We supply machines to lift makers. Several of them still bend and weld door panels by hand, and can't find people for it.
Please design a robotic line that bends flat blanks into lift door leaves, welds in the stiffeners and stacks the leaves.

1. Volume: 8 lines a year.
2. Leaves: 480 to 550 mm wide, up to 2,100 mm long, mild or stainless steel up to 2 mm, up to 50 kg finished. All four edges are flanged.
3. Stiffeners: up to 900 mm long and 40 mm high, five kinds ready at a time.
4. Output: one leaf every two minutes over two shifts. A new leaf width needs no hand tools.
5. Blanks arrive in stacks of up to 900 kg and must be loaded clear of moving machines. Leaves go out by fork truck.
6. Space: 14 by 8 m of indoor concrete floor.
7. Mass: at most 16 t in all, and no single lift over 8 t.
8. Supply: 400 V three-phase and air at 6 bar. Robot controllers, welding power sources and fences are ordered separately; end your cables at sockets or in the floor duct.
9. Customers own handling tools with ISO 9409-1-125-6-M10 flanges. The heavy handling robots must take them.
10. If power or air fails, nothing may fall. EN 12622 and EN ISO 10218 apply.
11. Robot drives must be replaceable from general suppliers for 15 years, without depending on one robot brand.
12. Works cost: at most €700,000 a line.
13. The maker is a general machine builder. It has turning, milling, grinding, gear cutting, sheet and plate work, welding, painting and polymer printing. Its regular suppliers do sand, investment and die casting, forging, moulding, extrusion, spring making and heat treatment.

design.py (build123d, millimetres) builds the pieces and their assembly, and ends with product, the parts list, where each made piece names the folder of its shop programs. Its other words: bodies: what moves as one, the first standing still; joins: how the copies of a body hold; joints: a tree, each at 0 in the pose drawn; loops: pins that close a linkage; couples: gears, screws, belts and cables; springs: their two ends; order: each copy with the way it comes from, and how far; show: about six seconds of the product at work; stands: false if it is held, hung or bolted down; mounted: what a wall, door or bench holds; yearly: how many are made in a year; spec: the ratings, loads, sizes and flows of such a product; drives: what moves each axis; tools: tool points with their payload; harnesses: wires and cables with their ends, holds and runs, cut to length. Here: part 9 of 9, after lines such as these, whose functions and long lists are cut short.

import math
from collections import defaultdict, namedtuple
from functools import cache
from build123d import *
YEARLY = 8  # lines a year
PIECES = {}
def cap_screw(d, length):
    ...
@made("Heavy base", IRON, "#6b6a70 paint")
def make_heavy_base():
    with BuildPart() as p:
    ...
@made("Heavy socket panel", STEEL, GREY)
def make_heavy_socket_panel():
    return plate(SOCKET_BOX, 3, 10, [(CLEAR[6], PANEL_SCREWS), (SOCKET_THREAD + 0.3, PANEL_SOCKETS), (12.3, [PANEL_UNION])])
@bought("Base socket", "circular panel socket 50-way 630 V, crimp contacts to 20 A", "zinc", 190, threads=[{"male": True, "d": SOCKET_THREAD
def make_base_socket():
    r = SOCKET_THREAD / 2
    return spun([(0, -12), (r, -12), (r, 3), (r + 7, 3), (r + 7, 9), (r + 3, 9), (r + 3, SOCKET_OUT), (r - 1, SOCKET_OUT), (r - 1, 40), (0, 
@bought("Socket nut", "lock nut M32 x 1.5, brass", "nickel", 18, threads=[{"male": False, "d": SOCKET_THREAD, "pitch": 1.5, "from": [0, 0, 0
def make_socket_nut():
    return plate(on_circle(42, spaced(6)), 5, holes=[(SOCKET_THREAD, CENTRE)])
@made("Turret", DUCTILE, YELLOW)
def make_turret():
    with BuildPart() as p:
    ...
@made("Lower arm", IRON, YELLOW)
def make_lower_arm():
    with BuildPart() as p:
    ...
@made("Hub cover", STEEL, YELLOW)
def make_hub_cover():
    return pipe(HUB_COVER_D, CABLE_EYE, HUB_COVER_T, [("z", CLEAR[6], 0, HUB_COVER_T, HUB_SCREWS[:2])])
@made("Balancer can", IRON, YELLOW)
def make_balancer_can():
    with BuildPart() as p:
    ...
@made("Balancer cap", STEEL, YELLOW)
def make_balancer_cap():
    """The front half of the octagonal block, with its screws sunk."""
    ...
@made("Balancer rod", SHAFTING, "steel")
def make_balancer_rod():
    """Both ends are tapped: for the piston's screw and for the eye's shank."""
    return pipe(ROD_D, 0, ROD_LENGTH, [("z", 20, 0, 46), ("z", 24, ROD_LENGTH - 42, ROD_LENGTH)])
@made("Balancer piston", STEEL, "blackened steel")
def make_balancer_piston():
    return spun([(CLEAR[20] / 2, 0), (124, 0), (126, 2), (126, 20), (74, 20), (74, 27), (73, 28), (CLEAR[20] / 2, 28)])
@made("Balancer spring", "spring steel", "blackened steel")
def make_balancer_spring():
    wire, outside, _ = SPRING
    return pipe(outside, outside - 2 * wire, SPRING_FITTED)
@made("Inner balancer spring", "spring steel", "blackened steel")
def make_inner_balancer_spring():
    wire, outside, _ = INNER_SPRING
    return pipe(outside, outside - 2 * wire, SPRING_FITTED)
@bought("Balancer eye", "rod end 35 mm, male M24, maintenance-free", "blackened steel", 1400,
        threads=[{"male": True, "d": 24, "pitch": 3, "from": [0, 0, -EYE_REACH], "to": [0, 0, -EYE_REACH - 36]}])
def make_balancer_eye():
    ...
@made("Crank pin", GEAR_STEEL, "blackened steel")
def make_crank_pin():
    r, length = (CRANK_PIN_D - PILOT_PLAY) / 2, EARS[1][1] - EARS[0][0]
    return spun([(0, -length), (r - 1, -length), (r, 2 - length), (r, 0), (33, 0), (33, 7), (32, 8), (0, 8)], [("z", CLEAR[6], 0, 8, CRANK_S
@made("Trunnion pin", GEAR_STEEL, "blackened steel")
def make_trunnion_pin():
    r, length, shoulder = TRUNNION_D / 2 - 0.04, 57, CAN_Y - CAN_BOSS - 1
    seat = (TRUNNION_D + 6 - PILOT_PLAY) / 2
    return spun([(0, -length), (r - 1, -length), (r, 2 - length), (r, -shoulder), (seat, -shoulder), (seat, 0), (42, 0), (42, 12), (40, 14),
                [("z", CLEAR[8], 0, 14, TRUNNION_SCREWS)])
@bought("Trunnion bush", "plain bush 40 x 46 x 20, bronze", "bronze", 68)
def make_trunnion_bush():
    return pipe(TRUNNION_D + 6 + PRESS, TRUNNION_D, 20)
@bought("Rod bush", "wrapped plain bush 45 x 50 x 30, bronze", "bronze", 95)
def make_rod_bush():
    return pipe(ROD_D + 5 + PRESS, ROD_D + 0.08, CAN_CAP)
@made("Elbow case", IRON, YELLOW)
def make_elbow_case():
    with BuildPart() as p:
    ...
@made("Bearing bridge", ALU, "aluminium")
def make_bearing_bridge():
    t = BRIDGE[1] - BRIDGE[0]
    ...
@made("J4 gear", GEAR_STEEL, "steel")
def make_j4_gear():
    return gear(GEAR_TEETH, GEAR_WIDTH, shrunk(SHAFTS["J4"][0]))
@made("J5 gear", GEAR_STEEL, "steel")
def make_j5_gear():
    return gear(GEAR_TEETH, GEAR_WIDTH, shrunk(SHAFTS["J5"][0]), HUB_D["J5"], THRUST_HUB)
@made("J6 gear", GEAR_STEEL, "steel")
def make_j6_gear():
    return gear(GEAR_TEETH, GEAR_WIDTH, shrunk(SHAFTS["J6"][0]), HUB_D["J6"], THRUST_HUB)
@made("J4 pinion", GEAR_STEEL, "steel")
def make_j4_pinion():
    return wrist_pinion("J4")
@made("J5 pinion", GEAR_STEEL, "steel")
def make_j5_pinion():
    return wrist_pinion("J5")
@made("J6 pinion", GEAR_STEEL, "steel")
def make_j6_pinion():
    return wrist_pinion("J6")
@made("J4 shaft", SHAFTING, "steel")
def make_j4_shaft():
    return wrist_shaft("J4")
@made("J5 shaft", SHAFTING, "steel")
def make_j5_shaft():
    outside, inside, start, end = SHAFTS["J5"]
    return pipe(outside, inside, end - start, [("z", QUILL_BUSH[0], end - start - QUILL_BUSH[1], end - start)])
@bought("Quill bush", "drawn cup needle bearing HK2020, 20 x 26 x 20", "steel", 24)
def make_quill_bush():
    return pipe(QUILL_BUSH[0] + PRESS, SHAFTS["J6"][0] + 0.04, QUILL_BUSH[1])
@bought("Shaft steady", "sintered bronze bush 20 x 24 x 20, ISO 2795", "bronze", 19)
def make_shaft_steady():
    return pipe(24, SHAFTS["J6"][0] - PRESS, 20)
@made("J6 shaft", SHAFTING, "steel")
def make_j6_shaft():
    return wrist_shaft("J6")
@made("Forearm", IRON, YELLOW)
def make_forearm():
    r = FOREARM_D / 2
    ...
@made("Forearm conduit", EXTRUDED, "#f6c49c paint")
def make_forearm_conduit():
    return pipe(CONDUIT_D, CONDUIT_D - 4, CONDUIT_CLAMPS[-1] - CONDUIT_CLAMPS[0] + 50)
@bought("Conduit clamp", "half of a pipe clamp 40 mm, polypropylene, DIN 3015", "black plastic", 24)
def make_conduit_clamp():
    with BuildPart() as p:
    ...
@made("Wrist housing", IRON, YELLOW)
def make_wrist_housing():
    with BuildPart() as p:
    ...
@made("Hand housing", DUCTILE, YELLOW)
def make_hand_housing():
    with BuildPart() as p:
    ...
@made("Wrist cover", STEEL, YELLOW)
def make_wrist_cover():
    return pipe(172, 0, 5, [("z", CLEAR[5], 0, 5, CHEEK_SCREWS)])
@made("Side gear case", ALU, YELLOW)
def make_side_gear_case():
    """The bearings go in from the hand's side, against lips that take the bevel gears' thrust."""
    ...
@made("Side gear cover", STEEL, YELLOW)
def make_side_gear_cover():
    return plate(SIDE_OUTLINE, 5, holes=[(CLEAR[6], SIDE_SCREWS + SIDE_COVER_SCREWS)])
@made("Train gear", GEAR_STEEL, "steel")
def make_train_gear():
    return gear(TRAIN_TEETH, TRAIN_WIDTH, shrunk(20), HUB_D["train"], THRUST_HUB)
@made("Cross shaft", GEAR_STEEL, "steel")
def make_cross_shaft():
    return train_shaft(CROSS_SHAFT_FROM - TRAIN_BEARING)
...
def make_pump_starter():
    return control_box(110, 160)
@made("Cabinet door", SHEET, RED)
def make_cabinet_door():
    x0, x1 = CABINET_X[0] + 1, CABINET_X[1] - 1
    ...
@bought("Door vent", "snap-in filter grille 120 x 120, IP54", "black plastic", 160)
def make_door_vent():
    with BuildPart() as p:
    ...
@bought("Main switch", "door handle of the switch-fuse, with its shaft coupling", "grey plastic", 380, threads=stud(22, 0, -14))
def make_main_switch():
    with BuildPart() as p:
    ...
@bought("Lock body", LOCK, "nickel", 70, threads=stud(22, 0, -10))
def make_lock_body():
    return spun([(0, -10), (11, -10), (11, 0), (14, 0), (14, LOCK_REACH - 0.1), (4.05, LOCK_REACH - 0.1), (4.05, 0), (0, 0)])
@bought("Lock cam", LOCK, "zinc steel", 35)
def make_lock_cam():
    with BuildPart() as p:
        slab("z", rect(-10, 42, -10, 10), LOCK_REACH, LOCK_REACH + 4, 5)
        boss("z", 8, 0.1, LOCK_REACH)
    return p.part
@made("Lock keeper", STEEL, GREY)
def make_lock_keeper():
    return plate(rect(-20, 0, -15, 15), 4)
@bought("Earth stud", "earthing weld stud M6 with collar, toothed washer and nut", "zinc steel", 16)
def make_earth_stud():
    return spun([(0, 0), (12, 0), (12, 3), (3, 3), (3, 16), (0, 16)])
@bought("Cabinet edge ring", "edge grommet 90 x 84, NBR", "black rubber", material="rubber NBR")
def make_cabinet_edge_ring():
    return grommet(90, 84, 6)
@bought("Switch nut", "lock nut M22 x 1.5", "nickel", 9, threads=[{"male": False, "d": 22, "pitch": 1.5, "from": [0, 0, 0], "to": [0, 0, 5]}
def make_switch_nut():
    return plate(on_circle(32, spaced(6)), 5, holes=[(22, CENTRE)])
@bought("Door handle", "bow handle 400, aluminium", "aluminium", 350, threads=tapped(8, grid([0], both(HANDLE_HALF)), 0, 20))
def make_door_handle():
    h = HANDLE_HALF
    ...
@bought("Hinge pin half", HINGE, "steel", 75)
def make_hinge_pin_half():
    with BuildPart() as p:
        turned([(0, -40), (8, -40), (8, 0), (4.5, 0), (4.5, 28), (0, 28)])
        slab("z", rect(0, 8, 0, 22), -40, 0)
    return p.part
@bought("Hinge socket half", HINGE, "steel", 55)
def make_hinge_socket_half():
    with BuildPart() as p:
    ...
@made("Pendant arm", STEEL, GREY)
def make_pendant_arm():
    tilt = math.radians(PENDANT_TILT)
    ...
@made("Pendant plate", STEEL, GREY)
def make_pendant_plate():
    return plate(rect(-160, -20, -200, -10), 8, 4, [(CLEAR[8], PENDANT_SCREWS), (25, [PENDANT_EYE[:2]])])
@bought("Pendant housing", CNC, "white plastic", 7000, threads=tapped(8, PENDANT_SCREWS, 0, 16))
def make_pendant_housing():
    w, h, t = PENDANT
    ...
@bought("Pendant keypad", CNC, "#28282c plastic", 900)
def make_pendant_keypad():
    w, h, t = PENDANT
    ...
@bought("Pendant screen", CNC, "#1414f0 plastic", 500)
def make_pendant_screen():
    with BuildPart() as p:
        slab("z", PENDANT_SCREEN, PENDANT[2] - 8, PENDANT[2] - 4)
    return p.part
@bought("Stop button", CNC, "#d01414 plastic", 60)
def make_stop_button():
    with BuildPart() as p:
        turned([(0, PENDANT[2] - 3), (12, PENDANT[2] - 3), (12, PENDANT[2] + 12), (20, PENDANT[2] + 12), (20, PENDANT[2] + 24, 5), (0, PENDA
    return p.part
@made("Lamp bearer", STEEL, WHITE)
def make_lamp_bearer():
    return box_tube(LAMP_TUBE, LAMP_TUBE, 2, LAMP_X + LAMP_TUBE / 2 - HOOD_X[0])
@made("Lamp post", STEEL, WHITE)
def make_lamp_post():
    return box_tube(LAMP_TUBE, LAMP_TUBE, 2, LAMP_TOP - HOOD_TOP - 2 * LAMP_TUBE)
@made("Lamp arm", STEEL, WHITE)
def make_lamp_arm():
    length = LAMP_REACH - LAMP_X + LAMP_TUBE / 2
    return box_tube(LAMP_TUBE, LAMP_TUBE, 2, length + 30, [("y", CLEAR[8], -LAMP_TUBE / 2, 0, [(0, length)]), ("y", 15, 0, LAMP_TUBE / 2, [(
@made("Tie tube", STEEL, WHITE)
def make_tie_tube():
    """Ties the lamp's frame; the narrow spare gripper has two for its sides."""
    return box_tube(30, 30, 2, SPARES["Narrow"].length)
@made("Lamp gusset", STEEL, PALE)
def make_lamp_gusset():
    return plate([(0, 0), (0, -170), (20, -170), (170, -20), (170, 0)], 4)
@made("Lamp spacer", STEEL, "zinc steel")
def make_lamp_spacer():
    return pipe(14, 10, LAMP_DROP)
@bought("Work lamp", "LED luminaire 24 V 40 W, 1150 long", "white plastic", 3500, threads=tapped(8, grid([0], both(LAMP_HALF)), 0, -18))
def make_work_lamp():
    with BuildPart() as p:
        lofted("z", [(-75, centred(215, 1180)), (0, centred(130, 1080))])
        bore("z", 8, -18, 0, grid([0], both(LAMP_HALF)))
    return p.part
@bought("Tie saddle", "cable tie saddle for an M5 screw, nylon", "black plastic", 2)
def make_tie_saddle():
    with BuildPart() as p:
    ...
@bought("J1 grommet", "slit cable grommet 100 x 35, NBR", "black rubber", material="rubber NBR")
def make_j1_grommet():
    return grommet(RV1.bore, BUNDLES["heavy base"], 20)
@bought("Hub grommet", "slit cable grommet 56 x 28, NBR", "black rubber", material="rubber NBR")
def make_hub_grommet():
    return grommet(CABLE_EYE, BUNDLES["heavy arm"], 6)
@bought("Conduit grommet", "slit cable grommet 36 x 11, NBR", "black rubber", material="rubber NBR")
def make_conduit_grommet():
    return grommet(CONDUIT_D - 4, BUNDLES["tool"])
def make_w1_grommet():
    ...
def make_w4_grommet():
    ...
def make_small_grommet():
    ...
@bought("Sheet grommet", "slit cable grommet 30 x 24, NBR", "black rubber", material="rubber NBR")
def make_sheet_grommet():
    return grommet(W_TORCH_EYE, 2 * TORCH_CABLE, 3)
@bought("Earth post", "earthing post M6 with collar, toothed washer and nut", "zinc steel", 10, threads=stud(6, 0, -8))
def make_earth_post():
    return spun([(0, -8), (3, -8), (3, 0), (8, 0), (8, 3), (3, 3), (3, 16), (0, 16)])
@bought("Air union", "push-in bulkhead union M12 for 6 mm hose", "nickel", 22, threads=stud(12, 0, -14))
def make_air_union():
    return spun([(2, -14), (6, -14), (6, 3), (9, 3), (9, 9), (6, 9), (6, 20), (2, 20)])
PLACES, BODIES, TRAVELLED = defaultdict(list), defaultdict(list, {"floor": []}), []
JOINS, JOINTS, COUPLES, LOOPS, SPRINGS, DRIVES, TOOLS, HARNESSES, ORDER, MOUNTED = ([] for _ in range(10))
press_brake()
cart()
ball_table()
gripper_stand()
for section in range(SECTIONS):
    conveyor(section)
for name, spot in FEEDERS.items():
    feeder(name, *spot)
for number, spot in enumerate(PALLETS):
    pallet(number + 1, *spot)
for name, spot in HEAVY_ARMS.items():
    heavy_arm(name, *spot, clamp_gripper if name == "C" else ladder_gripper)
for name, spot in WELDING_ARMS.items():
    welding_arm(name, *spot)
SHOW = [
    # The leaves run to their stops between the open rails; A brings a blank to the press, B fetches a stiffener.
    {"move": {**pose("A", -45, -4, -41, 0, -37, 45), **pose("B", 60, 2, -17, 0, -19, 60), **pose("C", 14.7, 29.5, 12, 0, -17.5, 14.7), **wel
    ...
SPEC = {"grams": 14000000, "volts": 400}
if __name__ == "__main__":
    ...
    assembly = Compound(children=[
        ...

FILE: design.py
        *[place * make_w1_reducer_output() for place in PLACES["W1 reducer output"]],  # W1 reducer output
        *[place * make_welder_turret() for place in PLACES["Welder turret"]],  # Welder turret
        *[place * make_shoulder_motor_stator() for place in PLACES["Shoulder motor stator"]],  # Shoulder motor stator
        *[place * make_shoulder_motor_rotor() for place in PLACES["Shoulder motor rotor"]],  # Shoulder motor rotor
        *[place * make_w1_input_gear() for place in PLACES["W1 input gear"]],  # W1 input gear
        *[place * make_w2_reducer_case() for place in PLACES["W2 reducer case"]],  # W2 reducer case
        *[place * make_w2_reducer_output() for place in PLACES["W2 reducer output"]],  # W2 reducer output
        *[place * make_w2_input_gear() for place in PLACES["W2 input gear"]],  # W2 input gear
        *[place * make_welder_lower_arm() for place in PLACES["Welder lower arm"]],  # Welder lower arm
        *[place * make_welder_elbow() for place in PLACES["Welder elbow"]],  # Welder elbow
        *[place * make_w3_reducer_case() for place in PLACES["W3 reducer case"]],  # W3 reducer case
        *[place * make_w3_reducer_output() for place in PLACES["W3 reducer output"]],  # W3 reducer output
        *[place * make_w3_input_gear() for place in PLACES["W3 input gear"]],  # W3 input gear
        *[place * make_w4_reducer_case() for place in PLACES["W4 reducer case"]],  # W4 reducer case
        *[place * make_w4_reducer_output() for place in PLACES["W4 reducer output"]],  # W4 reducer output
        *[place * cap_screw(6, 40) for place in PLACES["Screw M6x40"]],  # Screw M6x40
        *[place * make_roll_motor_stator() for place in PLACES["Roll motor stator"]],  # Roll motor stator
        *[place * make_roll_motor_rotor() for place in PLACES["Roll motor rotor"]],  # Roll motor rotor
        *[place * make_w4_input_gear() for place in PLACES["W4 input gear"]],  # W4 input gear
        *[place * make_welder_forearm() for place in PLACES["Welder forearm"]],  # Welder forearm
        *[place * make_hand_motor_stator() for place in PLACES["Hand motor stator"]],  # Hand motor stator
        *[place * make_hand_motor_rotor() for place in PLACES["Hand motor rotor"]],  # Hand motor rotor
        *[place * cap_screw(3, 12) for place in PLACES["Screw M3x12"]],  # Screw M3x12
        *[place * make_w5_reducer_case() for place in PLACES["W5 reducer case"]],  # W5 reducer case
        *[place * make_w5_reducer_output() for place in PLACES["W5 reducer output"]],  # W5 reducer output
        *[place * make_w5_input_gear() for place in PLACES["W5 input gear"]],  # W5 input gear
        *[place * make_wrist_pulley() for place in PLACES["Wrist pulley"]],  # Wrist pulley
        *[place * make_wrist_belt() for place in PLACES["Wrist belt"]],  # Wrist belt
        *[place * make_belt_cover() for place in PLACES["Belt cover"]],  # Belt cover
        *[place * make_welder_wrist() for place in PLACES["Welder wrist"]],  # Welder wrist
        *[place * make_w6_reducer_case() for place in PLACES["W6 reducer case"]],  # W6 reducer case
        *[place * make_w6_reducer_output() for place in PLACES["W6 reducer output"]],  # W6 reducer output
        *[place * make_w6_input_gear() for place in PLACES["W6 input gear"]],  # W6 input gear
        *[place * make_wrist_shell() for place in PLACES["Wrist shell"]],  # Wrist shell
        *[place * make_torch_holder() for place in PLACES["Torch holder"]],  # Torch holder
        *[place * make_torch() for place in PLACES["Torch"]],  # Torch
        *[place * make_welder_hub_cover() for place in PLACES["Welder hub cover"]],  # Welder hub cover
        *[place * make_w1_grommet() for place in PLACES["W1 grommet"]],  # W1 grommet
        *[place * make_w4_grommet() for place in PLACES["W4 grommet"]],  # W4 grommet
        *[place * make_small_grommet() for place in PLACES["Small grommet"]],  # Small grommet
        *[place * make_shoulder_cover() for place in PLACES["Shoulder cover"]],  # Shoulder cover
        *[place * make_elbow_cap() for place in PLACES["Elbow cap"]],  # Elbow cap
        *[place * make_elbow_hood() for place in PLACES["Elbow hood"]],  # Elbow hood
        *[place * make_motor_lid() for place in PLACES["Motor lid"]],  # Motor lid
        *[place * make_welder_socket_panel() for place in PLACES["Welder socket panel"]],  # Welder socket panel
        *[place * make_welding_inlet() for place in PLACES["Welding inlet"]],  # Welding inlet
    ])

product = {
    "name": "Robotic door panel bending and welding line",
    "yearly": YEARLY,
    "pieces": {name: PIECES[name] for name in PLACES},
    "bodies": dict(BODIES),
    "joins": JOINS,
    "joints": JOINTS,
    "loops": LOOPS,
    "couples": COUPLES,
    "springs": SPRINGS,
    "drives": DRIVES,
    "tools": TOOLS,
    "harnesses": HARNESSES,
    "order": ORDER,
    "show": SHOW,
    "stands": False,
    "mounted": MOUNTED,  # held by the site's floor anchors, which are left out; feeders and pallets only stand on the floor
    "spec": SPEC,
}
